We pack and load mixed goods from moving belts, and many parts must now be tilted and turned before they go into their trays. We want a six-axis delta picking robot, hung over the line and driven from a separate control cabinet.

1. Build 200 a year.
2. Carry 6 kg, gripper included, with the centre of mass up to 100 mm beyond the tool face.
3. Cover a zone 450 mm high: 1,200 mm across for the upper 270 mm, and at least 700 mm across at the bottom.
4. Make 60 cycles a minute with full load: 25 mm up, 300 mm across, 25 mm down and back, with 0.1 s to grip and 0.1 s to release.
5. Turn the part 300° each way about the vertical and about the tool's own axis, and tilt it 120° each way. On the zone's centreline, each axis alone must reach 1,500°/s.
6. Return to a taught position within 0.15 mm.
7. Withstand dust, hosing and brief flooding: IP67.
8. Hold its load in any position when power fails.
9. Hang from our frame's three seats, 120° apart. Each has two M16 screws, 314 mm out and 34 mm either side of its centreline, and a 12 mm dowel 318 mm out. The frame is open inside a 600 mm circle, with 300 mm free above it.
10. Take tools to ISO 9409-1-40-4-M6.
11. Run from the cabinet's 200 V three-phase servo supply.
12. Weigh no more than 200 kg.
13. Let us replace any cable that flexes in service from below, with the robot in place.
14. Cost no more than 28,000 euros to build, without the cabinet.

We are a small foundry and machine shop. We can't grind gear teeth, and one fitter builds each robot.

The designer's answer:

**What the cycle and the load ask**

1. Gripping leaves 0.4 s for each 350 mm move. That means 4 × 0.35 / 0.4² = 8.8 m/s² and a top speed of 1.75 m/s on a straight path.
2. The load's centre lies 190 mm from a tilt axis that is 90 mm behind the tool face. Held sideways, it asks 6 × 9.81 × 0.19 = 11 N m. I rate the tilt axis at 14 N m, 28 peak.

**Arms and rods that cover the zone**

3. Arms are 450 mm long and rods 950 mm. The platform then works 720 to 1,220 mm under the shoulders: 1,350 mm across down to 1,020 mm, and 800 mm at the bottom. An 800 mm rod would swing asin(600/800) = 49° sideways at the brief's rim, against 50° in the ball joints. The longer rod swings 39° there and 45° at my wider rim.
4. The zone takes the arms 34° up and 85° down. Software stops them at 36° and 90°, and polyurethane buffers touch at 36.5° and 91.5°.

**Where the wrist motors go**

5. On the platform, three motors with brakes, encoders and gearboxes would add 3 × 2.2 = 6.6 kg, more than the payload. In the base, they would need telescopic shafts that stretch from about 600 to 1,100 mm. I put each in a pod between a pair of rods, near the elbow. The rods fix the distance to the platform, so its ball-spline shaft slides only to take up tolerances.
6. The pod hangs on the middle of three parallel pivots and stays parallel to the rods. At 50° of swing the rods close to 180 × cos 50° − 20 = 96 mm, so the pod is 90 mm wide and 132 mm long the other way, where its wiring runs.

**Shoulder drives**

7. At 1.75 m/s the elbow needs about 220°/s. I choose 500°/s, because near the rim an arm moves faster than the platform. A 40:1 reducer asks 500/6 × 40 = 3,333 rpm of a motor good for 3,500.
8. The 2 kW motor gives 6.4 × 40 × 0.94 = 241 N m, against 200 rated. A single 10:1 stage would give 60. The two-stage planetary reducer bears 450 N m, 750 peak, against a 480 N m peak. Its output bearings take 1,300 N m of tilt; I estimate 740.
9. The brake holds 12 × 40 = 480 N m. I estimate 162 N m at worst.

**Rods that come off, joints that stay on**

10. Steel 28 mm balls run in acetal liners that wrap past the equator. Without that lip, friction could roll a loaded ball out. Steel sockets back the liners, and springs hold each pair together.
11. I estimate 2,000 N in a rod at worst. The 13 mm stud neck bends 18.5 mm from the ball's centre: 2,000 × 18.5 / 216 mm³ = 171 MPa; tempered 420 steel yields at 500 or more. Fatigue at the neck's fillet must still be worked out.
12. Rods are carbon tube, 20 × 17 mm. With an assumed modulus of 100 GPa they buckle at about 4 kN.

**Three gear trains through one wrist**

13. Three input shafts drive stacked gears of 35, 39 and 42 teeth with 14-tooth pinions. With 8:1 in the pods the ratios are 20, 22.3 and 24.
14. The shafts lean 20° toward the rods, so on the centreline the universal joints bend 13° at most. At 1,500°/s the fastest motor then peaks at 250 × 24 / cos 13° = 6,160 rpm, of 7,000.
15. The lowest gear carries turn and tilt together: (13 + 14) / (20 × 0.9) = 1.5 N m at a motor rated 1.9. Peak is 3.1 N m, or 5.3 at the largest bend of 54°, against 5.7. That 7% rests on an assumed efficiency: measure the losses, or lower the peak near the rim.
16. The tool axis stands 110 mm beside the vertical axis, so the head can tilt past the wrist body. Crossed roller rings carry all three axes.
17. We can't grind teeth after a quench. The conical and mitre gears are therefore milled to size in tempered 31CrMoV9 and nitrided, which keeps their shape. The small spur pinions are hobbed in 16MnCr5 and case-hardened. Selected shims behind the gears set each mesh to 0.02 mm of backlash.

**A light body for a small foundry**

18. Base, lid, covers, arms, pod brackets and shells, platform and wrist castings are A356, cast in sand. Iron would add about 90 kg to base and lid alone and break the mass limit. Dies would cost too much for 600 arms a year, and a steel core couldn't be drawn out of the arm's hollow; a sand core is broken out.
19. The lid is 580 mm across and passes up through the frame. Its sockets stand 94 mm above the mounting face.

**Cables and water**

20. One 8 mm hybrid cable runs from a socket under the deck, over the elbow, into each pod. It is meant to be changed from below, with the pod's shell off and the base shut. No cable reaches the wrist.
21. Lip seals, O-rings, sheet gaskets and liquid gasket close the housings. Sheet gaskets are squeezed by a fifth, until metal meets metal.

**Making**

- Castings: sand cast with drafted walls, then milled and bored. On base, lid and arms, milled faces get a 1 mm chamfer at the cast skin.
- Hub and tip caps, shields, adapters, retainers, link spacers, noses, input housings and pod motor frames: turned 6061. The shoulder motors' frames are sawn from 6063 extrusion.
- Rod ends: turned 7075, anodised against contact with stainless pins. Swivel hub and flange spacer: turned 7075.
- Shafts: turned 42CrMo4 with ground seats. Studs and tool flange: 420 steel.
- Sockets: investment-cast 304. Link plates and swivel shim: laser-cut 304. Spring anchors: turned 303. Liners and rollers: turned acetal.
- Encoder caps: moulded PC. Gaskets: cut NBR sheet. Connector plate: laser-cut 5052. Encoder board: assembled FR4.
- Bought: reducers, motor parts, brakes, encoders, bearings, seals, splines, universal joints, tubes, springs, buffers, connectors and fasteners.

**Assembly and service**

1. Fit buffers, deck sockets, reducers and adapters to the base.
2. Bolt on and cap the arms, fit their ball studs and liners, then insert the bench-built motors.
3. Build the wrist, choosing the mitre gears' shims on the way. Close the platform on two dowels and push in the three input units; reopen it to change the conical gears' shims until each mesh is right. Add the platform's studs and liners.
4. Press one bonded rod onto its arm, bring the wrist to its lower end, then press on the other five from the side.
5. Hang the pods, clamp their shafts, and close links and springs.
6. Wire the base, then fit covers, lid and connector plate. Fill with grease, leak test and set zero with gauge pins.

**Check against the brief**

- Volume: the processes suit 200 a year; machine hours and one fitter's hours per robot have yet to be worked out.
- Payload: static tilt torque met, 11 N m for the load and an estimated 1 for the head, of 14. Full-load motion to be tested.
- Zone: met with the tool down. The platform covers 500 mm of height, 1,350 mm across for the upper 300 mm and 800 mm at the bottom. At the rim the tool's 110 mm offset can point outward, while the last axis sets the part's angle. A tilted tool can fall short of the rim on some sides, and at 120° of the bottom by 90 × (1 + sin 30°) − 50 = 85 mm. This stays open: the buyer must say where parts are tilted, or arms and rods must grow.
- Cycle: to be tested. I estimate at least 13 m/s² available, against 8.8 on a straight path, but 4 × (√0.3 + √0.025)² / 0.4² = 12.5 both across and vertically with half-overlapped lifts, which makes 12.5 × √2 = 17.6 where they overlap. The torques along the real path must be worked out.
- Wrist: travel met, 360°, 150° and 360° each way. Speed to be tested: the motors allow 1,500°/s on the centreline, but the pod gearboxes' speed rating has yet to be confirmed.
- Repeatability: to be tested. One arcminute is 0.13 mm at the elbow; weight should keep the shoulder gears on one flank. Wrist backlash can add 90 × tan 0.08° + 110 × tan 0.03° = 0.18 mm at the tool face, over the limit: approach points from one side, or set the meshes closer.
- IP67: to be tested.
- Power failure: brakes sized with reserve, in the pods 4 × 20 × cos 54° = 47 N m against 12; holding to be tested.
- Frame: seats and central opening met; room for the arms to be checked. Where they touch their upper buffers the arms rise about 105 mm above the mounting face, from about 360 mm out. With the buffers squeezed, at 44°, they rise about 150 mm, from about 305 mm out, and the frame must stay clear of them there.
- Tool face: met, four M6 on 40 mm, 25 mm recess, 6 mm dowel hole.
- Supply: met, all motors are 200 V.
- Mass: met, 175 kg of 200.
- Cable change: to be tested. Deck plug, gland and motor plug are reached from below, but the encoder's small plug sits above the motor's flange, behind a slot of about 18 × 24 mm.
- Cost: not costed; quotes and hours must be summed against 28,000 euros before release. Sand patterns, three equal arms and pods, and unground gears serve it.

One danger that I don't accept: if the controller fails and drives one arm alone, the rods reach the end of their swing before that arm's buffer, and the liners can lever out. The shoulder motors therefore have safety-rated encoders. Before release the cabinet must have a separate safety controller that watches the arms' angles and speeds, and cuts the drives and sets the brakes early enough to stop the arms before the rods get there or the linkage loses control; the stopping angles are to be tested. The encoders' supplier must confirm that their rating covers the turn count, which a battery keeps.

I accept the first of these; the rest stay open:

- The wrist slows near the rim, where the universal joints bend.
- The finless pods should suit picking duty, not rated speed without pause; their temperature in the full-load cycle is to be tested.
- The lower rim lies an estimated 80 mm from a position where the linkage loses control; the safety controller's limits must keep it out.
- The flexing cable has little reserve in bend radius and needs a life test; if it fails, its loop must grow.
- The reducer supplier must confirm ratings and mounting faces.

design.py (build123d, millimetres) builds the pieces and their assembly, and ends with product, the parts list, where each made piece names the folder of its shop programs. Its other words: bodies: what moves as one, the first standing still; joins: how the copies of a body hold; joints: a tree, each at 0 in the pose drawn; loops: pins that close a linkage; couples: gears, screws, belts and cables; springs: their two ends; order: each copy with the way it comes from, and how far; show: about six seconds of the product at work; stands: false if it is held, hung or bolted down; mounted: what a wall, door or bench holds; yearly: how many are made in a year; spec: the ratings, loads, sizes and flows of such a product; drives: what moves each axis; tools: tool points with their payload; harnesses: wires and cables with their ends, holds and runs, cut to length. Part 1 of 5:

FILE: design.py
"""Six-axis delta picking robot, 6 kg, hung from the ceiling."""

import math
from collections import defaultdict, namedtuple
from contextlib import contextmanager
from functools import cache

from build123d import *


Ring = namedtuple("Ring", "d D w")  # bore, outside, width
Key = namedtuple("Key", "w length shaft hub")  # DIN 6885: width, length, depth in shaft and in hub
Square = namedtuple("Square", "d flats corner")  # a four-sided shaft seat: over its corners, across its flats, the radius of the hub's corners


def sin(degrees):
    return math.sin(math.radians(degrees))


def cos(degrees):
    return math.cos(math.radians(degrees))


def tan(degrees):
    return math.tan(math.radians(degrees))


def circle_of(count, d, first=0):
    return [(d / 2 * cos(first + 360 * k / count), d / 2 * sin(first + 360 * k / count)) for k in range(count)]


def corners_of(x, y):
    return [(x, y), (-x, y), (-x, -y), (x, -y)]


# ---- Axes and links
HEADINGS = (-90, 30, 150)
THIRDS = (0, 120, 240)
SHOULDER_R = 150
ARM_LENGTH, ELBOW_DROP = 450, 25
ROD_LENGTH, ROD_SPACING = 950, 180
PLATFORM_R = 80
TILT_Z, ROLL_X, FLANGE_DROP = -182, 110, 90
LEAN = math.degrees(math.asin((SHOULDER_R + ARM_LENGTH - PLATFORM_R) / ROD_LENGTH))
PLATFORM_HEIGHT = FLANGE_DROP - TILT_Z
SHOULDER_HEIGHT = PLATFORM_HEIGHT + ROD_LENGTH * cos(LEAN) + ELBOW_DROP
# The platform works 720 to 1220 under the shoulders, within 1350 across down to 1020 and 800 at the bottom: that takes the arms 34 up and 85 down.
ARM_UP, ARM_DOWN = 36, 90

# ---- Fits and standard parts
SLIP, BOND, PRESS, SEAT = 0.04, 0.1, 0.03, 0.01  # on the diameter: pilot, glue line, press fit, bearing seat k5 to m5
KEYED, SMALL_SEAT, MOTOR_SLIP, CASE_SLIP = 0.02, 0.005, 0.08, 0.12  # under a keyed or pinned hub, k5 on 8, and the two wide pilots
CAST_EDGE = 1  # the chamfer between a milled face and the cast skin, wide enough for the skin's scatter
DOWEL_FLOAT = 0.5  # each way, of a dowel that only clocks its piece: its slot points at the pilot or at the other dowel
DRAFT = 1.5  # the pattern maker's R 3 in the castings' inside corners isn't drawn
PITCH = {3: 0.5, 4: 0.7, 5: 0.8, 6: 1, 8: 1.25, 10: 1.5, 12: 1.75, 14: 1.5, 15: 1, 16: 2}  # M14 and M15 are fine threads
CLEAR = {3: 3.4, 4: 4.5, 5: 5.5, 6: 6.6, 8: 9, 10: 11}
COUNTERBORE, SINK = {3: 6, 4: 8, 5: 10, 6: 11}, {3: 3.3}
B608, B6001, B6203, B6205 = Ring(8, 22, 7), Ring(12, 28, 8), Ring(17, 40, 12), Ring(25, 52, 15)
B6801, B6806, B7002 = Ring(12, 21, 5), Ring(30, 42, 7), Ring(15, 32, 9)
SWIVEL_RING, TILT_RING, ROLL_RING = Ring(80, 96, 8), Ring(60, 76, 8), Ring(30, 55, 10)
MOTOR_SEAL, POD_SEAL, INPUT_SEAL = Ring(25, 40, 7), Ring(15, 26, 5), Ring(20, 32, 5)
SWIVEL_SEAL, TILT_SEAL, ROLL_SEAL = Ring(85, 95, 6), Ring(65, 73, 4), Ring(38, 48, 4)
MAIN_KEY, POD_KEY = Key(6, 20, 3.5, 2.8), Key(4, 10, 2.5, 1.8)
ARM_WASHER, ADAPTER_WASHER = Ring(10.5, 25, 4), Ring(6.4, 12, 1.6)  # they keep the class 12.9 heads from sinking into the aluminium
ARM_GAUGE_D, WRIST_GAUGE_D = 6, 3  # reamed holes for the pins of the mastering gauges, which set each axis to zero
END_WASHER, CIRCLIP, EARTH_WASHER, LUG_THICK = Ring(5.3, 15, 1.2), Ring(28.6, 36, 1.5), Ring(4.3, 8, 0.5), 0.8
MAIN_WAVE, POD_WAVE, FLOAT = Ring(33, 39.6, 1.5), Ring(17.6, 21.6, 1), 0.5  # each motor's encoder-side bearing floats on a wave spring, drawn flat
SWIVEL_LAND, TILT_LAND = (Ring(seal.d - 3 * PRESS, seal.d + 0.5, w) for seal, w in ((SWIVEL_SEAL, 9), (TILT_SEAL, 8)))  # wear sleeves, so that no lip runs on aluminium
SEAL_WASHER, GASKET_STOP, PIVOT_CLIP = Ring(5.7, 9, 1), Ring(4.1, 8, 1.2), Ring(6, 12, 0.7)
GLAND_D, GLAND_PITCH, CABLE_D = 16, 1.5, 8

# ---- Base: z from the shoulder axes; x along an arm, y along its shoulder axis
DECK_R, DECK_TOP, DECK_RIM, DECK_UNDER, DECK_FLAT_R, DECK_MOUTH_R = 305, 205, 172, 142, 215, 255
BASE_WALL = 19
DECK_FLOOR = DECK_UNDER + BASE_WALL
PAD_HEADING, PAD_R, PAD_WIDTH, PAD_THICK = 30, 336, 110, 30
PAD_CORNER, PAD_ROOT, PAD_BLEND, PAD_FOOT = 16, 128, 30, 230  # its flanks flare, and sweep out into the deck's rim
PAD_BOLTS, PAD_BOLT_D, PAD_DOWEL, PAD_DOWEL_D, PAD_LEAD = [(314, -34), (314, 34)], 16, [(318, 0)], 12, 0.5
CORE_R, CORE_BOTTOM, CORE_BLEND = 70, -125, 16
HOUSING_WIDTH, HOUSING_BOTTOM, HOUSING_TOP, HOUSING_CORNER = 220, -158, 139, 87
HOUSING_BACK, HOUSING_FACE, HOUSING_NECK = 59, 160, 65
FACE_STOCK, FACE_HALF = 3, 125
WINDOW = (172, -116, 108, 70)  # width, bottom, top, corner
BUFFER_D, BUFFER_HEIGHT, BUFFER_STUD, BUFFER_DEPTH, UP_STOP_AT, DOWN_STOP_Z = 50, 38, 10, 10, 132, -89  # they touch at 36.5 up and 91.5 down
UP_STOP_TOUCH, UP_STOP_END, UP_STOP_LEAN = ARM_UP + 0.5, 44, 2  # the upper buffer leans with the arm's taper, and the deck's rim is relieved for its stroke
STOP_RECESS, STOP_RECESS_MOUTH, STOP_RECESS_ROUND, RELIEF_PLAY = 56, 74, 3, 2  # the recess leaves the buffer room to bulge
DECK_SOCKET, DECK_SOCKET_RISE, DECK_THREAD, BASE_GAUGE_Y, BASE_GAUGE_LEAD = (108, -70), 15, 25, 82, 2
WELL_D, WELL_DEPTH, WELL_DRAFT, WELL_ROUND = 48, 25, 3, 3  # each deck socket sits in a cast well, which gives the pod's cable the length to flex in
WELL_SEAT, WELL_TOP = DECK_UNDER + WELL_DEPTH, DECK_FLOOR + WELL_DEPTH
BOARD_D, BOARD_THICK, BOARD_Z, BOARD_SCREWS = 150, 1.6, 170, circle_of(3, 136)
TIE_SPOTS, EARTH_AT = [(120, 48)], (190, -20)
GASKET, GASKET_SET, GASKET_WIDTH = 1.5, GASKET_STOP.w, 5  # squeezed by a fifth when the metal faces meet
LID_REBATE_R, PLATE_REBATE_R, COVER_REBATE = 263, 120, 1.5  # the gaskets lie inside the screws
LID_R, LID_FLANGE, LID_TOP, LID_FLAT_R, LID_MOUTH_R, LID_RING, LID_WALL = 290, 9, 266, 142, 112, 17, 7
LID_SCREWS = circle_of(12, 552, 15)
PLATE_D, PLATE_THICK, PLATE_SCREWS = 270, 4.76, circle_of(12, 248, 15)
POWER_CUTOUT, POWER_SCREWS = (82, 35), corners_of(51.5, 16)  # heavy-duty housing size 16B
SIGNAL_AT, SIGNAL_D, BATTERY_AT = (0, 55), 20, (0, -66)
SIGNAL_SCREWS, BATTERY_SCREWS, BATTERY_LEAD = corners_of(12, 12), [(-45, 0), (45, 0)], (0, 18)

# ---- Motor cover: sections as (width, bottom, top, corner)
COVER_ROOT, COVER_TIP = (198, -131, 127, 75), (188, -114, 121, 72)
COVER_END, COVER_ROUND, COVER_WALL, COVER_LIP, COVER_FLANGE = 438, 36, 5, 11, 8.5
COVER_SEAT, COVER_SPOTFACE, COVER_SPOT_REACH, COVER_THREAD = 6.5, 32, 4.75, 11  # the screws' seats are milled in from the flange's edge
COVER_SCREWS = [(x * s, y) for s in (-1, 1) for x, y in ((104.5, -50), (104.5, 54), (36, -131.5), (36, 135.5))]

# ---- Shoulder drive: stations along the shoulder axis from the arm's plane
MAIN_RATIO = 40
OUTPUT_D, OUTPUT_FACE, OUTPUT_SCREWS = 118, 50, circle_of(6, 64, 30)
OUTPUT_DOWEL, OUTPUT_DOWEL_D, GREASE_OUTLET = [(40, 0)], 8, [(-40, 0)]
REDUCER_D, REDUCER_PILOT, REDUCER_SEAT, REDUCER_BACK, REDUCER_END = 159, 136, 86, 136, 146  # both planetary stages lie within the case's flange
REDUCER_SCREWS, REDUCER_LEAD = circle_of(8, 148, 22.5), 1.2
ADAPTER_D, ADAPTER_SINK, MOTOR_FACE, MOTOR_SQUARE, MOTOR_PILOT = 165, 13.6, 166, 130, 110
MOTOR_SCREWS, TIE_SCREWS, TIE_LENGTH, TIE_WAY = circle_of(4, 145, 45), circle_of(4, 122, 22.5), 205, 6
GREASE_PORTS, GREASE_Z, PLUG = circle_of(2, 143), 153, 6  # grease goes in beside the motor, through the reducer, and out under the arm's hub cap
ORING_CORD, ORING_GROOVE = 2, (1.55, 2.7)  # groove: deep, wide
FRAME_FLATS, FRAME_BORE, FRAME_FRONT, FRAME_BACK = 128, 104, 180, 360
FRONT_BEARING, REAR_BEARING, SHIELD_BACK = 175, 354, 372
STATOR_FRONT, STATOR_BACK, STATOR_BORE, ROTOR_SEAT = 194, 300, 64, 30
SHAFT_NOSE, SHAFT_SHOULDER, SHAFT_END, KEYED_D, ENCODER_SEAT = 131, 157, 386, 22, 10
BRAKE_D, BRAKE_FRONT, BRAKE_SCREWS = 92, 324, circle_of(3, 64, 90)
ENCODER_D, ENCODER_HEIGHT, ENCODER_SCREWS = 60, 24, circle_of(2, 48)
ENCODER_PLUG_R, ENCODER_TURN = 80, -30
CAP_D, CAP_HEIGHT, CAP_WALL, CAP_FLANGE_D, CAP_SCREWS = 84, 40, 2.5, 108, circle_of(3, 97, 90)
CAP_BLEND = 1.5
MOTOR_SOCKET_Z, MOTOR_SOCKET_RISE, MOTOR_SOCKET_SCREWS = 316, 26, [(-18, 0), (18, 0)]

# ---- Upper arm: x from the shoulder axis; rows as (x, width, depth) and (y, x, z, radius)
HUB_D, HUB_OUT, HUB_MOUTH, HUB_FLOOR, HUB_RIM, HUB_SPOTFACE = 138, -44, 104, 36, 54, 26
ARM_GAUGE_Y = 44
ARM_ROWS = [(30, 78, 92), (110, 76, 80), (200, 72, 76), (320, 70, 76), (446, 60, 76)]
ARM_WALL, HUB_BLEND, TIP_BLEND = 7, 5, 25
ARM_BACK = 39.3  # above the tube's axis, where it meets the upper buffer
STUD_REACH, STUD_SEAT_D = 26, 30  # from the ball's centre to the stud's shoulder, and the boss that this stands on
STUD_FACE = ROD_SPACING / 2 - STUD_REACH
TIP_ROWS = [(0, 444, -1, 44), (30, 446, -8, 36), (52, 449, -19, 22), (STUD_FACE + 2, ARM_LENGTH, -ELBOW_DROP, STUD_SEAT_D / 2)]
TIP_FACE, TIP_CAP_D, TIP_MOUTH, TIP_SCREWS = 489, 46, 26, circle_of(3, 37, 90)
HUB_CAP_D, HUB_CAP_FLOOR, HUB_CAP_SCREWS = 132, 8.5, circle_of(6, 119)
HUB_CAP_ORING, TIP_CAP_ORING, ORING_LEAD = -2.4, -3.5, 0.8
CLAMP_AT, CLAMP_FACE, CLAMP_RISE, CLAMP_HALF = (108, 12), -66, 28, 10
CLAMP_SCREWS = [(0, -10), (0, 10)]

# ---- Forearm: lengths from the nearer ball's centre
# At the lower rim of the envelope a rod carries up to 2000 N: 170 MPa in a stud's neck, and 105 under the edge of its collar with 20 kN of preload.
BALL_D, NECK_D, STUD_HEX, STUD_CORNERS, STUD_THREAD, STUD_END = 28, 13, 24, 27.3, 14, 44.5
STUD_COLLAR, STUD_RELIEF, STUD_ROOT, STUD_DEPTH, STUD_LEAD = 4.5, 4, 11.7, 21, 0.6
BALL_FLAT, BALL_ROUND, NECK_ROUND, RELIEF_ROUND = 6, 1, 3, 1.5
SOCKET_D, SOCKET_FACE, SOCKET_DOME, SOCKET_ROUND, SPOON_END, SHANK_D, SHANK_END = 37, -3, 19, 15, 28, 16, 62
LINER_D, LINER_LEAD, LINER_SEAT, LINER_FOOT, LINER_HOLE, CUP_FLOOR = 32, 0.3, 6, 14, 8, 16
BALL_PLAY = 0.045  # a side; pressing the liner in closes it to 0.015
FERRULE_D, FERRULE_START = 21, 47
# The pod's inertia bends the rods next to the upper balls, so the male thread is the steel socket's: 35 MPa in its root at 5 g.
ROD_THREAD, ROD_THREAD_DEPTH, SHANK_SHOULDER, SHANK_RUNOUT, NUT_FLATS, NUT_THICK = 14, 17.5, 37, 2.5, 21, 7
UPPER_FERRULE, LOWER_FERRULE, SPIGOT_LENGTH, SPIGOT_HOLE = 182, 128, 35, (12, 48)
TUBE_D, TUBE_BORE, TUBE_GAP = 20, 17, 1  # glue fills the gap at each end
TUBE_LENGTH = ROD_LENGTH - UPPER_FERRULE - LOWER_FERRULE - 2 * TUBE_GAP
SPRING_AT, SPRING_OFFSET, SPRING_D, SPRING_BODY, SPRING_WIRE = 76, 19, 14, 88, 1.6
ANCHOR_D, ANCHOR_JOURNAL, ANCHOR_LENGTH, ANCHOR_CLIP, ANCHOR_CLIP_AT = 6, 5.8, 48, Ring(4, 9, 0.7), 21.8
PIN_GLUE = 0.03  # the rod ends' cross pins are bonded slip fits, which leave no hoop stress in the 7075
ROLLER, ROLLER_WASHER, SPRING_EYE, ROLLER_START, CLIP_GROOVE = Ring(5.9, 11, 9.4), Ring(6.4, 12, 1.6), 8, 10.7, 0.9  # the springs' eyes turn with their rollers
LINK_AT, LINK_LENGTH, LINK_WIDTH, LINK_THICK, LINK_FLAT = 120, 222, 20, 4.76, 20  # the link takes the pod's reaction torque to the rods; its screws are of class A4-80
PIVOT_D, PIVOT_LENGTH, PIVOT_FLATS, BUSH_D, BUSH_FLANGE, BUSH_SEAT = 8, 38, 18, 10, 2, 5
LINK_GAP = PIVOT_FLATS + 2 * BUSH_FLANGE + 0.2
CLIP_AT = LINK_GAP / 2 + BUSH_SEAT + 0.2
LINK_PIVOTS, LINK_SPACERS = [(0, -ROD_SPACING / 2), (0, 0), (0, ROD_SPACING / 2)], [(0, -52), (0, 52)]

# ---- Pod: z up the forearm from its pivot, x out of the rods' plane; sections as (long, wide, corner)
POD_SECTION, POD_FOOT = (132, 90, 42), (124, 80, 38)
POD_TOP, POD_SPLIT, POD_BOTTOM, POD_DOME, POD_ROUND, POD_WALL = -48, -85, -280, 38, 31, 3.5
LUG_R, LUG_ROOT, LUG_FLAT = 14, 20, -45
POD_GLAND, POD_POCKET_D, POD_POCKET_TOP = (43, 0), 48, -63
SHELL_SCREWS, POD_MOTOR_SCREWS = corners_of(52.5, 22), circle_of(4, 81, 45)
# the drive inside
POD_RATIO = 8
POD_SHIELD_D, POD_SHIELD_SQUARE, POD_MOTOR_D, POD_STATOR_D, POD_STATOR_BORE, POD_BRAKE_D = 92, 76, 72, 60, 34, 55
POD_ROTOR_SEAT, POD_ENCODER_SEAT = 12, 6
POD_SHIELD_TOP, POD_FRAME_TOP, POD_SHIELD_UNDER, POD_BRAKE_UNDER = -82, -92, -95, -118
POD_STATOR_TOP, POD_STATOR_UNDER, POD_FLOOR, POD_FRAME_UNDER = -132, -180, -184, -196
POD_SHAFT_TOP, POD_SHAFT_END, SUN_END, POD_REDUCER_UNDER = -72, -211, -223, -234
POD_REDUCER_D, POD_REDUCER_PILOT, NOSE_PILOT, CARRIER_D, CARRIER_THREAD = 70, 36, 54, 47, 9
POD_FRAME_SCREWS, POD_BRAKE_SCREWS = circle_of(4, 66, 22.5), circle_of(2, 46, 90)
POD_ENCODER_SCREWS, POD_REDUCER_SCREWS = circle_of(2, 29, 135), circle_of(4, 62, 45)
POD_LEAD_Z, POD_EARTH_Z, POD_EARTH_SINK, POD_BRAKE_KEY, SUN_PIN_Z, GEAR_PIN_D = -124, -102, 0.6, -111, -202, 3
NOSE_D, NOSE_FLANGE, NOSE_ORING, NOSE_PLAY = 40, 5, -276, 0.2
SPLINE_NUT, SPLINE_FLANGE, SPLINE_STOP = Ring(15, 23, 40), Ring(15, 43, 7), Ring(15, 18, 1)
SPLINE_SCREWS, SPLINE_SINK, SPLINE_TRACKS, SPLINE_BALL, SPLINE_TRAVEL = circle_of(4, 32, 45), 4.4, circle_of(3, SPLINE_NUT.d), 3, 2
DRIVE_SQUARE, YOKE_BORE = Square(SPLINE_NUT.d, 12, 1.5), 12
PINCH_D, PINCH_START, PINCH_END, PINCH_OFFSET, PINCH_SEAT, PINCH_SLIT = 30, 30, 43, 10, 6.5, 1.2
YOKE_EAR, YOKE_SPAN, YOKE_BRIDGE, YOKE_PIN, YOKE_END, YOKE_SHAFT, TRUNNION_D, CROSS_PIN_D = 15, 20, 21, 29, 36.5, 23, 7, 4

# ---- Platform and wrist: z from the plane of the lower balls
CASE_SPLIT, CASE_END, CASE_WALL = -58, -122.5, 4.5
CASE_ROWS = [(89, CASE_SPLIT), (80, -76), (69.5, -98), (61, CASE_END)]  # radius, z
CASE_PILOT, CASE_REGISTER, CASE_SCREWS = 162, 3.5, circle_of(3, 133, 48) + circle_of(3, 133, 72)
CASE_ORING, THIN_CORD, THIN_GROOVE, INPUT_ORING, DOME_TOP, DOME_UNDER = 167, 1.5, (1.2, 2.4), 52, -35, -41
CASE_BOSS_TOP, CASE_DOWEL_D, CASE_DOWEL_DEPTH = CASE_SPLIT - 4, 5, 8
CASE_DOWELS = circle_of(1, 150, 48) + circle_of(1, 150, 192)  # they hold the pinions within 0.015 of their places; the pilot only leads the platform on
CASE_SLOT_TURN = math.degrees(math.atan2(CASE_DOWELS[0][1] - CASE_DOWELS[1][1], CASE_DOWELS[0][0] - CASE_DOWELS[1][0]))
EAR_INNER, PLATFORM_DECK, CROWN_TOP, CROWN_FLARE = 45, -48, -22, 0.45
# the gearing inside
INPUT_TILT, INPUT_MODULE, PINION_TEETH, PINION_SHIFT, PINION_WIDTH, PINION_BLEND = 20, 2, 14, 0.3, 9, 1
GEAR_TEETH, GEAR_R = (35, 39, 42), (35, 39, 43)  # J4, J5, J6; the upper two divide by three, so that each pinion slides in past them
GEAR_WIDTH, STUB, ROOT_EASE = 8, 0.8, 0.42
# Every mesh has a conical gear, so a selected shim behind it sets the mesh to this backlash: 0.03 degrees at J4, 0.08 at J5, 0.17 at J6.
# The three spur pinions are hobbed and case-hardened; the quench moves their flanks by about 0.01, and the shims are chosen after it.
# No machine here grinds teeth, so the conical and mitre gears aren't quenched: they are cut to size in tempered bar and nitrided, which keeps their shape
BACKLASH, SHIM, SWIVEL_SHIM = 0.02, 0.5, 0.46
GEAR_SHIM, TUBE_SHIM = Ring(12.1, 16, SHIM), Ring(30.1, 34, SHIM)
GEAR_SQUARE, TUBE_SQUARE = Square(12, 10, 1.5), Square(30, 27, 6.5)  # pressed lightly, so without play: 71 and 39 MPa on the flats at peak torque
PINION_R = INPUT_MODULE * (PINION_TEETH / 2 + PINION_SHIFT)
PINION_AT = [(PLATFORM_R - PINION_R * cos(INPUT_TILT) - r) / sin(INPUT_TILT) for r in GEAR_R]
GEAR_Z = [PINION_R * sin(INPUT_TILT) - along * cos(INPUT_TILT) for along in PINION_AT]
INPUT_D, INPUT_TOP, INPUT_PAD, INPUT_END, INPUT_SCREWS = 38, 38, 42, 62, [(0, -25), (0, 25)]
INPUT_FLANGE, INPUT_DEPTH, INPUT_COLLAR = (44, 60), 34, YOKE_END - INPUT_SEAL.w
PRELOAD_RING, PINION_NUT, PINION_RELIEF = Ring(15.1, 20, 2), Ring(15, 25, 5), Ring(13.4, 15, 2)
INPUT_BEARING = INPUT_END - 2 * B7002.w - PRELOAD_RING.w
MITRE_MODULE, TILT_TEETH, TILT_FACE, ROLL_TEETH, ROLL_FACE, MITRE_FRONT, MITRE_BACK = 2.5, 20, 8, 13, 6.5, 13.5, 26
SWIVEL_TOP, SWIVEL_BORE, SWIVEL_RETAINER_D, SWIVEL_RETAINER_TOP = -104, 58, 115, -99
SWIVEL_RETAINER_SCREWS, SWIVEL_HUB_SCREWS, SWIVEL_GEAR_SCREWS = circle_of(6, 106, 30), circle_of(6, 69, 30), circle_of(6, 51)
SWIVEL_GEAR_PINS = circle_of(2, 50, 30)
SWIVEL_GEAR_FOOT, TUBE_SHOULDER, TUBE_NECK = GEAR_Z[0] - GEAR_WIDTH / 2, 39, 36
SWIVEL_HUB_TOP = SWIVEL_GEAR_FOOT - SWIVEL_SHIM
UPPER_TUBE_BEARING = SWIVEL_HUB_TOP - 4
TUBE_TOP, TUBE_HOLE, SHAFT_WAIST = GEAR_Z[1] + GEAR_WIDTH / 2 + 1, 18, 15
TILT_GEAR_SEAT, ROLL_GEAR_TOP, ROLL_GEAR_HUB, CIRCLIP_GROOVE, CIRCLIP_RECESS = TUBE_TOP - 3.5, TUBE_TOP + 12.5, 24, 1.6, 44
TILT_GEAR_FOOT, ROLL_GEAR_FOOT = UPPER_TUBE_BEARING + B6806.w + SHIM, TUBE_TOP + SHIM
# the two elbows: sections as (inner x, z, outer x, z, width)
BODY_TOP, BODY_FACE, HEAD_FACE, TILT_D, ROLL_D, HEAD_END, RETAINER_THICK = -123.5, 62, 70, 92, 76, 53, 7
BODY_ROWS = [(57, -126, -57, -126, 114), (58, -128, -36, -160, 104), (59, -131, -13, -194, 97), (59.5, -133.5, 17, -225, 93), (60, -136, 60, -228, 92)]
HEAD_ROWS = [(71, -46, 71, 46, 92), (71.5, -47.5, 108, 23, 86), (72, -49, 137, -3, 80), (72, -50.5, 148.5, -26, 77), (72, -52, 148, -52, 76)]
TILT_SEAT, TILT_HUB_FACE, HUB_NECK, HUB_COLLAR, HUB_STEM, ROLL_SEAT, ROLL_RELIEF, CHAMBER_D = 52, 64, 40, 47, 34, 41, (47, 1.5), 38
NIP = 0.2  # the gap under each piece that clamps a crossed roller ring, inner or outer, so that its screws bear on the ring
SPIGOT_TOP, HEAD_RECESS = SWIVEL_TOP - NIP, TILT_HUB_FACE + NIP
TILT_RETAINER_SCREWS, ROLL_RETAINER_SCREWS = circle_of(6, 83), circle_of(6, 66, 30)
HEAD_SCREWS, HEAD_DOWEL, HEAD_SCREW_SEAT = circle_of(6, 50), [(0, -25)], 80
HEAD_PORTS, HEAD_PLUG, HEAD_PORT_FACE = HEAD_SCREWS[4:], 10, 141  # the two lower screws are reached through the head's grease inlet and outlet
BODY_PORTS, CASE_DRAIN = [(32, 47, -170), (10, 53, -138)], (-70.3, 0, -96)  # grease inlet and outlet of the body, and the gear case's outlet
SWIVEL_GAUGE, TILT_GAUGE, ROLL_GAUGE = (106, 150), [(0, 41.5)], [(33, 0)]  # a pin through body into case, one through head into body, one on a plate on the flange
FLANGE_D, FLANGE_RIM, FLANGE_RECESS, FLANGE_STEP = 56, 50, 25, 6  # ISO 9409-1-40-4-M6
FLANGE_SCREWS, FLANGE_DOWEL = circle_of(4, 40, 45), [(20, 0)]


# ---- Sketches and features that many pieces share
HANGING, STANDING = (Align.CENTER, Align.CENTER, Align.MAX), (Align.CENTER, Align.CENTER, Align.MIN)


def housed(ring):
    """The bore that grips a bearing's outer ring, N7."""
    return ring.D - 1.5 * SEAT


def floating(ring):
    """The bore that a bearing's outer ring slides in, H6."""
    return ring.D + SEAT


def above(z):
    return Plane.XY.offset(z)


def polygon(plane, points):
    return Face(Wire.make_polygon([plane.from_local_coords(p) for p in points]))


def outline(plane, points):
    """A sketch through (u, v) or, for a round corner, (u, v, radius)."""
    face = polygon(Plane.XY, [p[:2] for p in points])
    for u, v, radius in (p for p in points if len(p) == 3):
        face = face.fillet_2d(radius, [face.vertices().sort_by_distance((u, v, 0))[0]])
    return plane * face


def stepped(start, outside, inside=(), edge=0.5):
    """Half section of a turned piece from z = start: steps of (diameter, to z), or (from diameter, to diameter, to z) for a taper. Square outer corners get a lead-in."""
    def chain(steps):
        points, z = [], start
        for *ds, end in steps:
            points += [Vector(ds[0] / 2, z), Vector(ds[-1] / 2, end)]
            z = end
        return points

    loop = chain(outside) + chain(inside or [(0, outside[-1][-1])])[::-1]
    loop = [p for p, q in zip(loop, loop[1:] + loop[:1]) if (p - q).length > 1e-6]
    way, points = math.copysign(1, outside[-1][-1] - start), []
    for before, p, after in zip(loop[-1:] + loop, loop, loop[1:] + loop[:1]):
        a, b = p - before, after - p
        size = min(edge, 0.4 * a.length, 0.4 * b.length)
        square = p.X > 0 and size > 0.1 and way * a.normalized().cross(b.normalized()).Z > 0.99
        points += [p - a.normalized() * size, p + b.normalized() * size] if square else [p]
    return polygon(Plane.XZ, points)


def rounded(plane, width, bottom, top, corner, grow=0):
    w, r = width / 2 + grow, corner + grow
    return outline(plane, [(-w, bottom - grow, r), (w, bottom - grow, r), (w, top + grow, r), (-w, top + grow, r)])


def oblong(plane, long, wide, corner, grow=0):
    return rounded(plane, long, -wide / 2, wide / 2, corner, grow)


def disc(plane, d):
    return Face(Wire.make_circle(d / 2, plane))


def oval(plane, long, wide):
    points = [plane.from_local_coords((long / 2 * cos(a), wide / 2 * sin(a))) for a in range(0, 360, 15)]
    return Face(Wire([Edge.make_spline(points, periodic=True, parameters=list(range(len(points) + 1)))]))


def regular(plane, sides, flats):
    return polygon(plane, circle_of(sides, flats / cos(180 / sides), 180 / sides))


def drill(plane, spots, d, depth):
    """Holes under the plane, or under each of several; a negative depth goes up from it."""
    with Locations(*(p.location * Pos(*spot) for p in (plane if isinstance(plane, list) else [plane]) for spot in spots)):
        Cylinder(d / 2, abs(depth), align=HANGING if depth > 0 else STANDING, mode=Mode.SUBTRACT)


def tap(plane, spots, d, depth):
    """Blind threads, with the core hole two pitches deeper."""
    drill(plane, spots, d, depth)
    drill(plane, spots, round(d - PITCH[d] + 0.01, 1), depth + math.copysign(2 * PITCH[d], depth))


def lead_in(plane, d, lead):
    with Locations(plane):
        Cone(d / 2, d / 2 + lead, lead, align=HANGING, mode=Mode.SUBTRACT)


def seat(plane, d, depth, lead=0.5):
    """A bore under the plane's origin, with a lead-in."""
    drill(plane, [(0, 0)], d, depth)
    lead_in(plane, d, lead)


def counterbore(plane, spots, size, depth, seat):
    drill(plane, spots, CLEAR[size], depth)
    drill(plane, spots, COUNTERBORE[size], seat)


def dowel_slot(plane, width, depth):
    """Under the plane's origin, along its x."""
    with BuildSketch(plane) as slot:
        SlotCenterToCenter(2 * DOWEL_FLOAT, width)
    extrude(slot.sketch, depth, dir=-plane.z_dir, mode=Mode.SUBTRACT)


def oring_groove(d, z):
    deep, wide = ORING_GROOVE
    revolve(stepped(z - wide / 2, [(d + 2, z + wide / 2)], [(d - 2 * deep, z + wide / 2)], edge=0), Axis.Z, mode=Mode.SUBTRACT)


def key_plane(key, d, z):
    """The floor of a keyseat on the +x side of a shaft along z."""
    return Plane((d / 2 - key.shaft, 0, z), x_dir=(0, 0, 1), z_dir=(1, 0, 0))


def key_outline(plane, key, play=0):
    with BuildSketch(plane) as sketch:
        SlotOverall(key.length - 10 * play, key.w - play)
    return sketch.sketch


def keyseat(key, d, z):
    extrude(key_outline(key_plane(key, d, z), key), key.w, mode=Mode.SUBTRACT)


def keyway(key, d, z0, z1):
    with Locations((0, 0, (z0 + z1) / 2)):
        Box(d / 2 + key.hub, key.w, abs(z1 - z0), align=(Align.MIN, Align.CENTER, Align.CENTER), mode=Mode.SUBTRACT)


def flats(square, z0, z1):
    extrude(disc(above(z0), 2 * square.d) - regular(above(z0), 4, square.flats + SEAT), z1 - z0, dir=(0, 0, 1), mode=Mode.SUBTRACT)


def square_hole(plane, square, depth):
    """Under the plane, countersunk over the shaft's corners."""
    extrude(oblong(plane, square.flats, square.flats, square.corner), depth, dir=-plane.z_dir, mode=Mode.SUBTRACT)
    lead_in(plane, square.flats, (square.d - square.flats) / 2 + 0.2)


def thrice(shape, mode=Mode.ADD):
    add([Rot(0, 0, turn) * shape for turn in THIRDS], mode=mode)


def in_thirds(*planes):
    return [Plane(Rot(0, 0, turn) * plane.location) for turn in THIRDS for plane in planes]


def edges_at(piece, z):
    return [e for e in piece.edges() if abs(e.bounding_box().min.Z - z) < 0.01 and abs(e.bounding_box().max.Z - z) < 0.01]


def rim_of(piece, plane):
    """The outer edges of the piece's largest face on the plane."""
    faces = [face for face in piece.faces().filter_by(plane) if abs(plane.to_local_coords(face.center()).Z) < 0.01]
    return list(max(faces, key=lambda face: face.area).outer_wire().edges())


# ---- Base
SHOULDER = Plane((SHOULDER_R, 0, 0), x_dir=(1, 0, 0), z_dir=(0, 1, 0))  # z along the axis toward the motor, y down
UP_STOP = Plane(Pos(SHOULDER_R, 0, 0) * Rot(0, -UP_STOP_TOUCH, 0) * Pos(UP_STOP_AT, 0, ARM_BACK) * Rot(0, UP_STOP_LEAN, 0) * Pos(0, 0, BUFFER_HEIGHT) * Rot(180, 0, 0))
DOWN_STOP = Plane(Pos(CORE_R + DOWN_STOP_Z * tan(DRAFT), 0, DOWN_STOP_Z) * Rot(0, 90 + DRAFT, 0))
BASE_GAUGE = Plane((SHOULDER_R + HOUSING_WIDTH / 2 + 3, BASE_GAUGE_Y, 0), z_dir=(1, 0, 0))


def upright(y):
    """Across a shoulder axis at y: u outward, v up; it faces the arm."""
    return Plane((SHOULDER_R, y, 0), x_dir=(1, 0, 0), z_dir=(0, -1, 0))


def core_section(z, inset=0):
    return outline(above(z), [(*p, 12 + 0.6 * inset) for p in circle_of(3, 4 * (CORE_R - inset + z * tan(DRAFT)), 60)])


def pad_section(z, grow):
    back, flank = DECK_MOUTH_R + 10, [(PAD_FOOT / 2, DECK_R - 28), (PAD_ROOT / 2, DECK_R, PAD_BLEND), (PAD_WIDTH / 2, PAD_R, PAD_CORNER)]
    flank = [(PAD_FOOT / 2 + grow, back), *((u + grow, v + grow, *radius) for u, v, *radius in flank)]
    return outline(above(z), flank + [(-u, *rest) for u, *rest in flank[::-1]])


def socket_well(wall=0):
    r, high = WELL_D / 2 + wall, WELL_DEPTH + wall + CORE_BLEND
    with BuildPart() as well:
        revolve(outline(Plane.XZ, [(0, 0), (r, 0, WELL_ROUND), (r + high * tan(WELL_DRAFT), -high), (0, -high)]), Axis.Z)
    return Pos(*DECK_SOCKET, WELL_SEAT + wall) * well.part


@cache
def base_skin(stock=0):
    half, top = HOUSING_WIDTH / 2, DECK_FLOOR
    low, high = half + (HOUSING_BOTTOM + 60) * tan(DRAFT), half + (top + 60) * tan(DRAFT)
    with BuildPart() as housing:
        back = Plane(upright(HOUSING_BACK).location * Rot(DRAFT, 0, 0))
        extrude(outline(back, [(-low, HOUSING_BOTTOM, HOUSING_CORNER), (low, HOUSING_BOTTOM, HOUSING_CORNER), (high - 1, 92, 70), (HOUSING_NECK, HOUSING_TOP - 7, 10),
                               (HOUSING_NECK, top + 10), (-high, top + 10)]), HOUSING_FACE, dir=-back.z_dir)
        fillet([e for e in housing.faces().sort_by(Axis.Y)[0].edges() if e.center().Z < top + 5], 14)
        split(bisect_by=upright(HOUSING_FACE + FACE_STOCK))
    with BuildPart() as pad:
        loft([pad_section(DECK_TOP - PAD_THICK, -1), pad_section(DECK_TOP + stock, stock / PAD_THICK)])
    with BuildPart() as skin:
        revolve(outline(Plane.XZ, [(0, DECK_UNDER), (DECK_FLAT_R, DECK_UNDER, 80), (DECK_R - 1, DECK_RIM, 10), (DECK_R + stock / (DECK_TOP - DECK_RIM), DECK_TOP + stock), (0, DECK_TOP + stock)]), Axis.Z)
        with BuildPart() as core:
            loft([core_section(CORE_BOTTOM), core_section(top)])
            fillet(edges_at(core, CORE_BOTTOM), 10)
        fillet([e for e in edges_at(skin, DECK_UNDER) if not e.is_closed], CORE_BLEND)
        thrice(housing.part)
        thrice(Rot(0, 0, PAD_HEADING - 90) * pad.part)
        with BuildPart(mode=Mode.PRIVATE) as stop:
            with Locations((UP_STOP.origin.X, 0, top)):
                Cone(BUFFER_D / 2 + 1, BUFFER_D / 2 + 4, 60, align=HANGING)
            split(bisect_by=UP_STOP, keep=Keep.BOTTOM)
        thrice(stop.part)
        with BuildPart(mode=Mode.PRIVATE) as recess:
            Cone(STOP_RECESS / 2, STOP_RECESS_MOUTH / 2, BUFFER_HEIGHT, align=STANDING)
            fillet(edges_at(recess, 0), STOP_RECESS_ROUND)
        thrice(UP_STOP.location * recess.part, Mode.SUBTRACT)
        with BuildPart(mode=Mode.PRIVATE) as relief:
            x, width, depth = ARM_ROWS[2]
            extrude(oval(across_arm(x), depth, width + 2 * RELIEF_PLAY), depth, both=True)
        thrice(Pos(SHOULDER_R, 0, 0) * Rot(0, -UP_STOP_END, 0) * relief.part, Mode.SUBTRACT)
        thrice(socket_well(), Mode.SUBTRACT)
    return skin.part


@cache
def base_room(stock=0):
    """The deck, the hollow core and the three drive housings open into each other"""
    half, bottom = HOUSING_WIDTH / 2 - BASE_WALL, HOUSING_BOTTOM + BASE_WALL
    back, front = HOUSING_BACK + BASE_WALL + 2, HOUSING_FACE - BASE_WALL
    with BuildPart() as housing:
        corner, neck = HOUSING_CORNER - BASE_WALL, HOUSING_NECK - BASE_WALL
        extrude(outline(upright(front), [(-half, bottom, corner), (half, bottom, corner), (half, 88, 50), (neck, 120, 20), (neck, DECK_TOP - 10), (-half, DECK_TOP - 10)]), front - back)
        fillet([e for e in housing.faces().sort_by(Axis.Y)[0].edges() if e.center().Z < DECK_TOP - 11], 6)
        extrude(disc(upright(REDUCER_SEAT + stock), REDUCER_D + 3), 20, mode=Mode.SUBTRACT)
        extrude(disc(upright(front), REDUCER_PILOT - 2 * stock), front - OUTPUT_FACE)
        extrude(rounded(upright(HOUSING_FACE + 10), *WINDOW), BASE_WALL + 20)
    with BuildPart() as room:
        revolve(outline(Plane.XZ, [(0, DECK_FLOOR), (DECK_FLAT_R - 3, DECK_FLOOR, 60), (DECK_MOUTH_R, DECK_RIM, 8), (DECK_MOUTH_R, DECK_TOP + 10), (0, DECK_TOP + 10)]), Axis.Z)
        loft([core_section(CORE_BOTTOM + BASE_WALL, BASE_WALL), core_section(DECK_RIM, BASE_WALL)])
        thrice(housing.part)
        thrice(socket_well(BASE_WALL), Mode.SUBTRACT)
        drill(above(BOARD_Z + stock), BOARD_SCREWS, 12, 20)
    return room.part


def housing_rim(base, face):
    """The free edges of a cover's face: all but the foot of the step under the deck."""
    return [edge for edge in rim_of(base, face) if edge.center().Z < HOUSING_TOP - 1]


def make_base():
    with BuildPart() as base:
        add(base_skin())
        add(base_room(), mode=Mode.SUBTRACT)
        faces, pads, floors = in_thirds(SHOULDER.offset(HOUSING_FACE)), in_thirds(Plane(Rot(0, 0, PAD_HEADING) * Pos(0, 0, DECK_TOP))), in_thirds(above(DECK_FLOOR))
        extrude(Sketch([polygon(face, [(-FACE_HALF, -HOUSING_TOP), (FACE_HALF, -HOUSING_TOP), (FACE_HALF, 170), (-FACE_HALF, 170)]) for face in faces]), FACE_STOCK + 1, mode=Mode.SUBTRACT)
        chamfer(rim_of(base, above(DECK_TOP)) + [edge for face in faces for edge in housing_rim(base, face)], CAST_EDGE)
        tap(faces, COVER_SCREWS, 5, COVER_THREAD)
        for flange in in_thirds(SHOULDER.offset(REDUCER_SEAT)):
            lead_in(flange, REDUCER_PILOT, REDUCER_LEAD)
            tap(flange, REDUCER_SCREWS, 6, 14)
        tap(in_thirds(UP_STOP, DOWN_STOP), [(0, 0)], BUFFER_STUD, BUFFER_DEPTH)
        for gauge in in_thirds(BASE_GAUGE):
            seat(gauge, ARM_GAUGE_D, 2 * ARM_GAUGE_D, BASE_GAUGE_LEAD)
        for spots, d in ((PAD_BOLTS, PAD_BOLT_D), (PAD_DOWEL, PAD_DOWEL_D)):
            for mouth in (Plane(pad.location * Pos(*spot)) for pad in pads for spot in spots):
                seat(mouth, d, PAD_THICK + 1, PAD_LEAD)
                lead_in(-mouth.offset(-PAD_THICK), d, PAD_LEAD)
        drill(in_thirds(above(WELL_TOP)), [DECK_SOCKET], DECK_THREAD, BASE_WALL)
        tap(floors, TIE_SPOTS, 4, 9)
        tap(floors[0], [EARTH_AT], 4, 11)
        tap(above(DECK_TOP), LID_SCREWS, 6, 14)
        tap(above(BOARD_Z), BOARD_SCREWS, 3, 8)
    return base.part


LID_BOSS_TOP = DECK_TOP + LID_FLANGE + 4.5


def lid_casting(stock=0):
    under, top = DECK_TOP - stock, LID_TOP + stock
    with BuildPart() as lid:
        revolve(outline(Plane.XZ, [
            (DECK_MOUTH_R, under), (LID_R + stock * tan(3), under), (LID_R - LID_FLANGE * tan(3), DECK_TOP + LID_FLANGE, 3), (DECK_MOUTH_R + 4, DECK_TOP + LID_FLANGE, 12),
            (LID_FLAT_R, LID_TOP - 4), (LID_FLAT_R - (4 + stock) * tan(20), top), (LID_MOUTH_R - stock * tan(3), top), (LID_MOUTH_R + LID_RING * tan(3), LID_TOP - LID_RING),
            (LID_FLAT_R + 13, LID_TOP - LID_RING, 12), (DECK_MOUTH_R - 0.3, DECK_TOP + LID_FLANGE - LID_WALL + 1)]), Axis.Z)
        with Locations(*((*spot, DECK_TOP + 5) for spot in LID_SCREWS)):
            Cone(10, 9 - stock / 8, LID_BOSS_TOP + stock - DECK_TOP - 5, align=STANDING)
    return lid.part


def make_lid():
    with BuildPart() as lid:
        add(lid_casting())
        chamfer(rim_of(lid, above(DECK_TOP)) + rim_of(lid, above(LID_TOP)) + edges_at(lid, LID_BOSS_TOP), CAST_EDGE)
        drill(above(LID_BOSS_TOP), LID_SCREWS, CLEAR[6], 20)
        drill(above(DECK_TOP), [(0, 0)], 2 * LID_REBATE_R, -GASKET_SET)
        drill(above(LID_TOP), [(0, 0)], 2 * PLATE_REBATE_R, GASKET_SET)
        tap(above(LID_TOP), PLATE_SCREWS, 5, 11)
    return lid.part


def flat_ring(rebate_r):
    with BuildPart() as ring:
        Cylinder(rebate_r - 0.5, GASKET, align=STANDING)
        Cylinder(rebate_r - 0.5 - GASKET_WIDTH, GASKET, align=STANDING, mode=Mode.SUBTRACT)
    return ring.part


def make_lid_gasket():
    return flat_ring(LID_REBATE_R)


def make_plate_gasket():
    return flat_ring(PLATE_REBATE_R)


def make_connector_plate():
    with BuildPart() as plate:
        Cylinder(PLATE_D / 2, PLATE_THICK, align=STANDING)
        extrude(oblong(Plane.XY, *POWER_CUTOUT, 3), PLATE_THICK, mode=Mode.SUBTRACT)
        drill(Plane.XY, PLATE_SCREWS, CLEAR[5], -PLATE_THICK)
        drill(Plane.XY, POWER_SCREWS, 4, -PLATE_THICK)
        drill(Plane.XY, [SIGNAL_AT], SIGNAL_D, -PLATE_THICK)
        drill(Plane(Pos(*SIGNAL_AT)), SIGNAL_SCREWS, 3, -PLATE_THICK)
        drill(Plane(Pos(*BATTERY_AT)), BATTERY_SCREWS, 4, -PLATE_THICK)
        drill(Plane(Pos(*BATTERY_AT)), [BATTERY_LEAD], 14, -PLATE_THICK)
    return plate.part


def make_encoder_board():
    with BuildPart() as board:
        Cylinder(BOARD_D / 2, BOARD_THICK, align=STANDING)
        drill(Plane.XY, BOARD_SCREWS, 3.2, -BOARD_THICK)
    return board.part


# ---- Motor cover
COVER_RIM = HOUSING_FACE - 2.5  # as cast


def cover_section(z, sizes, grow=0):
    width, bottom, top, corner = sizes
    return rounded(above(z), width, -top, -bottom, corner, grow)


@cache
def cover_body(wall=0):
    with BuildPart() as body:
        loft([cover_section(COVER_RIM, COVER_ROOT, -wall), cover_section(COVER_END - wall, COVER_TIP, -wall)])
        fillet(edges_at(body, COVER_END - wall), COVER_ROUND - wall)
    return body.part


def cover_skin():
    with BuildPart() as skin:
        add(cover_body())
        loft([cover_section(COVER_RIM, COVER_ROOT, COVER_LIP), cover_section(HOUSING_FACE + COVER_FLANGE, COVER_ROOT, COVER_LIP - 0.3)])
    return skin.part


def cover_spotfaces(back=0):
    """The middle of each screw's spot face, square off the wall, or a place so much further out."""
    width, bottom, top, corner = COVER_ROOT
    middles = []
    for x, y in COVER_SCREWS:
        outward = Vector(x - math.copysign(width / 2 - corner, x), y - min(max(y, corner - top), -bottom - corner)).normalized()
        middles.append(tuple(Vector(x, y) + outward * (COVER_SPOTFACE / 2 - COVER_SPOT_REACH + back))[:2])
    return middles


def make_motor_cover():
    with BuildPart() as cover:
        add(cover_skin())
        add(cover_body(COVER_WALL), mode=Mode.SUBTRACT)
        split(bisect_by=above(HOUSING_FACE))
        extrude(cover_section(HOUSING_FACE, COVER_ROOT, COVER_REBATE), GASKET_SET, mode=Mode.SUBTRACT)
        drill(above(HOUSING_FACE), COVER_SCREWS, CLEAR[5], -COVER_FLANGE)
        drill(above(HOUSING_FACE + COVER_SEAT), cover_spotfaces(), COVER_SPOTFACE, -4)
    return cover.part

def make_cover_gasket():
    with BuildPart() as gasket:
        extrude(cover_section(0, COVER_ROOT, COVER_REBATE - 0.5), GASKET)
        extrude(cover_section(0, COVER_ROOT, COVER_REBATE - 0.5 - GASKET_WIDTH), GASKET, mode=Mode.SUBTRACT)
    return gasket.part


# ---- Upper arm
TIP = Plane((TIP_FACE, 0, 0), x_dir=(0, 1, 0), z_dir=(1, 0, 0))
CLAMP = Plane((CLAMP_AT[0], CLAMP_FACE, CLAMP_AT[1]), x_dir=(cos(CLAMP_RISE), 0, sin(CLAMP_RISE)), z_dir=(0, -1, 0))
ARM_GAUGE = Plane((HUB_D / 2, ARM_GAUGE_Y, 0), z_dir=(1, 0, 0))
ARM_SLOT = Plane((OUTPUT_DOWEL[0][0], OUTPUT_FACE, 0), x_dir=(1, 0, 0), z_dir=(0, 1, 0))


def along_hub(y):
    return Plane((0, y, 0), x_dir=(1, 0, 0), z_dir=(0, 1, 0))


def across_arm(x):
    return Plane((x, 0, 0), x_dir=(0, 0, 1), z_dir=(1, 0, 0))


@cache
def arm_skin(stock=0):
    """The casting parts in the arm's own plane."""
    rows = [(-y, *rest) for y, *rest in TIP_ROWS[:0:-1]] + TIP_ROWS
    with BuildPart() as skin:
        out, rim = HUB_OUT - stock, HUB_RIM + stock
        revolve(polygon(Plane.XY, [(0, out), (-HUB_D / 2 - out * tan(2), out), (-HUB_D / 2, 0), (-HUB_D / 2 + rim * tan(2), rim), (0, rim)]), Axis.Y)
        loft([oval(across_arm(x), depth, width) for x, width, depth in ARM_ROWS])
        loft([disc(Plane((x, y, z), x_dir=(0, 0, -1), z_dir=(0, 1, 0)), 2 * r) for y, x, z, r in rows])
        for end, radius in ((0, HUB_BLEND), (-1, TIP_BLEND)):
            fillet(skin.faces().sort_by(SortBy.AREA)[-1].edges().sort_by(Axis.X)[end], radius)
        extrude(disc(TIP.offset(stock), TIP_CAP_D + 2), -30)
        loft([oblong(CLAMP.offset(rise), 20, 36, 9, -rise * tan(5)) for rise in (-44, stock)])
    return skin.part


@cache
def arm_room(stock=0):
    """One core from the hub's mouth to the tip"""
    with BuildPart() as room:
        revolve(outline(Plane.XY, [(0, HUB_OUT - 5), (-HUB_MOUTH / 2 + stock, HUB_OUT - 5), (-HUB_MOUTH / 2 + stock, HUB_OUT + 5), (-HUB_MOUTH / 2 - 1, HUB_OUT + 5),
                                   (-HUB_MOUTH / 2 - 1, HUB_FLOOR - 2, 6), (0, HUB_FLOOR - 2)]), Axis.Y)
        loft([oval(across_arm(x), depth - 2 * ARM_WALL, min(width, 72) - 2 * ARM_WALL) for x, width, depth in ARM_ROWS])
        x, width, _ = ARM_ROWS[-1]
        revolve(polygon(Plane.XY, [(x - 5, 0), (x - 5, width / 2 - ARM_WALL - 1), (TIP_FACE - 16, TIP_MOUTH / 2 + 1), (TIP_FACE - 16, TIP_MOUTH / 2 - stock), (TIP_FACE + 5, TIP_MOUTH / 2 - stock), (TIP_FACE + 5, 0)]), Axis.X)
    return room.part


def make_upper_arm():
    with BuildPart() as arm:
        add(arm_skin())
        add(arm_room(), mode=Mode.SUBTRACT)
        chamfer([edge for face in (along_hub(HUB_RIM), along_hub(HUB_OUT), TIP, CLAMP) for edge in rim_of(arm, face)], CAST_EDGE)
        seat(along_hub(HUB_RIM), OUTPUT_D, HUB_RIM - OUTPUT_FACE, ORING_LEAD)
        drill(along_hub(OUTPUT_FACE), OUTPUT_SCREWS, CLEAR[10], 20)
        drill(along_hub(HUB_FLOOR), OUTPUT_SCREWS, HUB_SPOTFACE, 4)
        dowel_slot(ARM_SLOT, OUTPUT_DOWEL_D + KEYED, 20)
        drill(along_hub(OUTPUT_FACE), GREASE_OUTLET, PLUG, 20)
        drill(ARM_GAUGE, [(0, 0)], ARM_GAUGE_D, 2 * ARM_GAUGE_D)
        tap(along_hub(HUB_OUT), HUB_CAP_SCREWS, 4, -9)
        tap(TIP, TIP_SCREWS, 3, 8)
        lead_in(-along_hub(HUB_OUT), HUB_MOUTH, ORING_LEAD)
        lead_in(TIP, TIP_MOUTH, ORING_LEAD)
        tap(CLAMP, CLAMP_SCREWS, 5, 12)
        for side in (-1, 1):
            face = Plane((ARM_LENGTH, side * STUD_FACE, -ELBOW_DROP), z_dir=(0, side, 0))
            drill(face, [(0, 0)], 40, -5)
            tap(face, [(0, 0)], STUD_THREAD, STUD_DEPTH)
            lead_in(face, STUD_THREAD, STUD_LEAD)
    return arm.part


def make_hub_cap():
    with BuildPart() as cap:
        revolve(stepped(-5, [(HUB_MOUTH - 0.2, 0), (HUB_CAP_D, 4), (106, 86, 12)], [(96, 2), (96, 80, HUB_CAP_FLOOR), (0, 12)]), Axis.Z)
        oring_groove(HUB_MOUTH, HUB_CAP_ORING)
        drill(Plane.XY, HUB_CAP_SCREWS, CLEAR[4], -4)
    return cap.part


def make_tip_cap():
    with BuildPart() as cap:
        revolve(stepped(-7, [(TIP_MOUTH - 0.2, 0), (TIP_CAP_D, 3)]), Axis.Z)
        oring_groove(TIP_MOUTH, TIP_CAP_ORING)
        drill(Plane.XY, TIP_SCREWS, CLEAR[3], -3)
    return cap.part


# ---- Pod
SHELL_TOP = POD_SPLIT - GASKET_SET
SHELL_SCREW_SEAT = POD_SPLIT + 16


@cache
def bracket_skin(stock=0):
    with BuildPart() as skin:
        loft([oblong(above(POD_SPLIT - 2), *POD_SECTION), oblong(above(POD_TOP), *POD_SECTION, -1.2)])
        fillet(edges_at(skin, POD_TOP), POD_DOME)
        with BuildPart():
            with BuildSketch(Plane.YZ):
                Circle(LUG_R)
                Polygon((-LUG_R * cos(6), LUG_R * sin(6)), (-LUG_ROOT, POD_TOP - 8), (LUG_ROOT, POD_TOP - 8), (LUG_R * cos(6), LUG_R * sin(6)), align=None)
            extrude(amount=20, both=True)
            thin, thick = PIVOT_FLATS / 2 + 1.6, PIVOT_FLATS / 2 + 3
            extrude(polygon(Plane.XZ, [(-thick, POD_TOP - 8), (thick, POD_TOP - 8), (thin, LUG_R + 1), (-thin, LUG_R + 1)]), 30, both=True, mode=Mode.INTERSECT)
        with Locations((*POD_GLAND, POD_TOP + 1 + stock)):
            Cone(14, 13 - stock / 20, 22 + stock, align=HANGING)
    return skin.part


def bracket_room(stock=0):
    """A pocket for the encoder and a channel for the leads"""
    with BuildPart() as room:
        loft([oblong(above(POD_SPLIT - 2), 114, 24, 10), oblong(above(POD_POCKET_TOP), 103, 21, 9)])
        loft([disc(above(POD_SPLIT - 2), POD_POCKET_D - 3), disc(above(POD_POCKET_TOP), POD_POCKET_D - 6)])
    return room.part


def make_pod_bracket():
    with BuildPart() as bracket:
        add(bracket_skin())
        add(bracket_room(), mode=Mode.SUBTRACT)
        split(bisect_by=above(POD_SPLIT))
        seat(-above(POD_SPLIT), POD_POCKET_D, 4)
        for side in (-1, 1):
            with Locations((side * (PIVOT_FLATS / 2 + 3), 0, LUG_FLAT)):
                Box(6, 60, LUG_R + 1 - LUG_FLAT, align=STANDING, mode=Mode.SUBTRACT)
        drill(Plane.YZ.offset(PIVOT_FLATS / 2), [(0, 0)], PIVOT_D - 0.02, PIVOT_FLATS)
        drill(above(POD_TOP + 1), [POD_GLAND], GLAND_D, POD_TOP - POD_POCKET_TOP + 2)
        counterbore(above(POD_TOP), SHELL_SCREWS, 4, POD_TOP - POD_SPLIT, POD_TOP - SHELL_SCREW_SEAT)
        tap(above(POD_SPLIT), POD_MOTOR_SCREWS, 4, -11)
    return bracket.part


@cache
def shell_body(wall=0):
    with BuildPart() as body:
        nose = POD_BOTTOM - 2 + wall
        loft([oblong(above(nose), *POD_FOOT, -wall), oblong(above(SHELL_TOP + 2), *POD_SECTION, -wall)])
        fillet(edges_at(body, nose), POD_ROUND - wall)
    return body.part


def shell_room():
    with BuildPart() as room:
        add(shell_body(POD_WALL))
        for x, y in SHELL_SCREWS:
            with Locations((x * 1.01, y * 1.01, SHELL_TOP + 2)):
                Cone(7, 8, 17, align=HANGING, mode=Mode.SUBTRACT)
        with Locations((0, 0, POD_BOTTOM)):
            Cone(44, 26, 8, align=STANDING, mode=Mode.SUBTRACT)
    return room.part


def make_pod_shell():
    with BuildPart() as shell:
        add(shell_body())
        add(shell_room(), mode=Mode.SUBTRACT)
        split(bisect_by=above(SHELL_TOP), keep=Keep.BOTTOM)
        split(bisect_by=above(POD_BOTTOM))
        seat(-above(POD_BOTTOM), NOSE_D + NOSE_PLAY, 10)
        deep, wide = ORING_GROOVE
        drill(above(NOSE_ORING + wide / 2), [(0, 0)], NOSE_D + 2 * deep, wide)
        tap(above(SHELL_TOP), SHELL_SCREWS, 4, 10)
    return shell.part


def make_pod_gasket():
    with BuildPart() as gasket:
        extrude(oblong(Plane.XY, *POD_SECTION, -0.2), GASKET)
        extrude(oblong(Plane.XY, POD_SHIELD_SQUARE, POD_SHIELD_SQUARE, 12, 1), GASKET, mode=Mode.SUBTRACT)
        extrude(oblong(Plane.XY, 120, 26, 10), GASKET, mode=Mode.SUBTRACT)
        drill(Plane.XY, SHELL_SCREWS, GASKET_STOP.D + 0.4, -GASKET)
    return gasket.part


# ---- Platform and wrist castings
INPUT = Plane((PLATFORM_R, 0, 0), x_dir=(cos(INPUT_TILT), 0, -sin(INPUT_TILT)), z_dir=(-sin(INPUT_TILT), 0, -cos(INPUT_TILT)))  # z down the input shaft


def flare(z, inset=0):
    """(radius, z) on the cone in which the platform rises from the gear case."""
    return CASE_ROWS[0][0] + (z - CASE_SPLIT) * CROWN_FLARE - inset, z


STUD_SEATS = [Plane((PLATFORM_R, side * STUD_FACE, 0), x_dir=(1, 0, 0), z_dir=(0, side, 0)) for side in (-1, 1)]


PLATFORM_FOOT = CASE_SPLIT - 3
CASE_SLOT = -Plane(Pos(*CASE_DOWELS[1], PLATFORM_FOOT) * Rot(0, 0, CASE_SLOT_TURN))


def platform_crown(stock=0):
    """Deck, input bosses, lobes and ears, before the cone trims them."""
    foot, r = PLATFORM_FOOT - stock, STUD_SEAT_D / 2
    with BuildPart() as ear:
        side = Plane((PLATFORM_R, EAR_INNER, 0), x_dir=(1, 0, 0), z_dir=(0, -1, 0))
        extrude(outline(side, [(-26, CASE_SPLIT + 2), (r, CASE_SPLIT + 2), (r, r, r - 0.5), (2 - r, r, r - 0.5)]), STUD_FACE - EAR_INNER, dir=(0, 1, 0))
        if stock:
            extrude(ear.faces().sort_by(Axis.Y)[-1].split(above(-r)), stock)
    with BuildPart() as lobe:
        revolve(outline(Plane.XZ, [flare(CASE_SPLIT + 3, 7), flare(CASE_SPLIT + 3, -3), flare(CROWN_TOP, -3), (*flare(CROWN_TOP, 7), 2)]), Axis.Z, 120)
        for turn, hand in ((0, 1), (120, -1)):
            split(bisect_by=Plane(Rot(0, 0, turn) * Plane((0, hand * (EAR_INNER + 4), 0), z_dir=(0, hand, 0)).location))
        add([ear.part, Rot(0, 0, 120) * ear.part.mirror(Plane.XZ)])
    with BuildPart() as boss:
        extrude(oblong(INPUT.offset(INPUT_PAD - stock), INPUT_FLANGE[0] + 2, INPUT_FLANGE[1] + 2, 19), INPUT_DEPTH)
        split(bisect_by=above(CASE_SPLIT + 2))
    with BuildPart() as platform:
        revolve(outline(Plane.XZ, [(0, foot), (100, foot), (100, PLATFORM_DECK), (56, PLATFORM_DECK, 8), (30, DOME_TOP, 12), (0, DOME_TOP)]), Axis.Z)
        thrice(boss.part)
        thrice(lobe.part)
        revolve(outline(Plane.XZ, [(0, CASE_SPLIT - 8), (53, CASE_SPLIT - 8), (51, -52.5, 3), (28, DOME_UNDER, 6), (0, DOME_UNDER)]), Axis.Z, mode=Mode.SUBTRACT)
    return platform.part


CASE_SCREW_SEAT = PLATFORM_DECK - 1.7
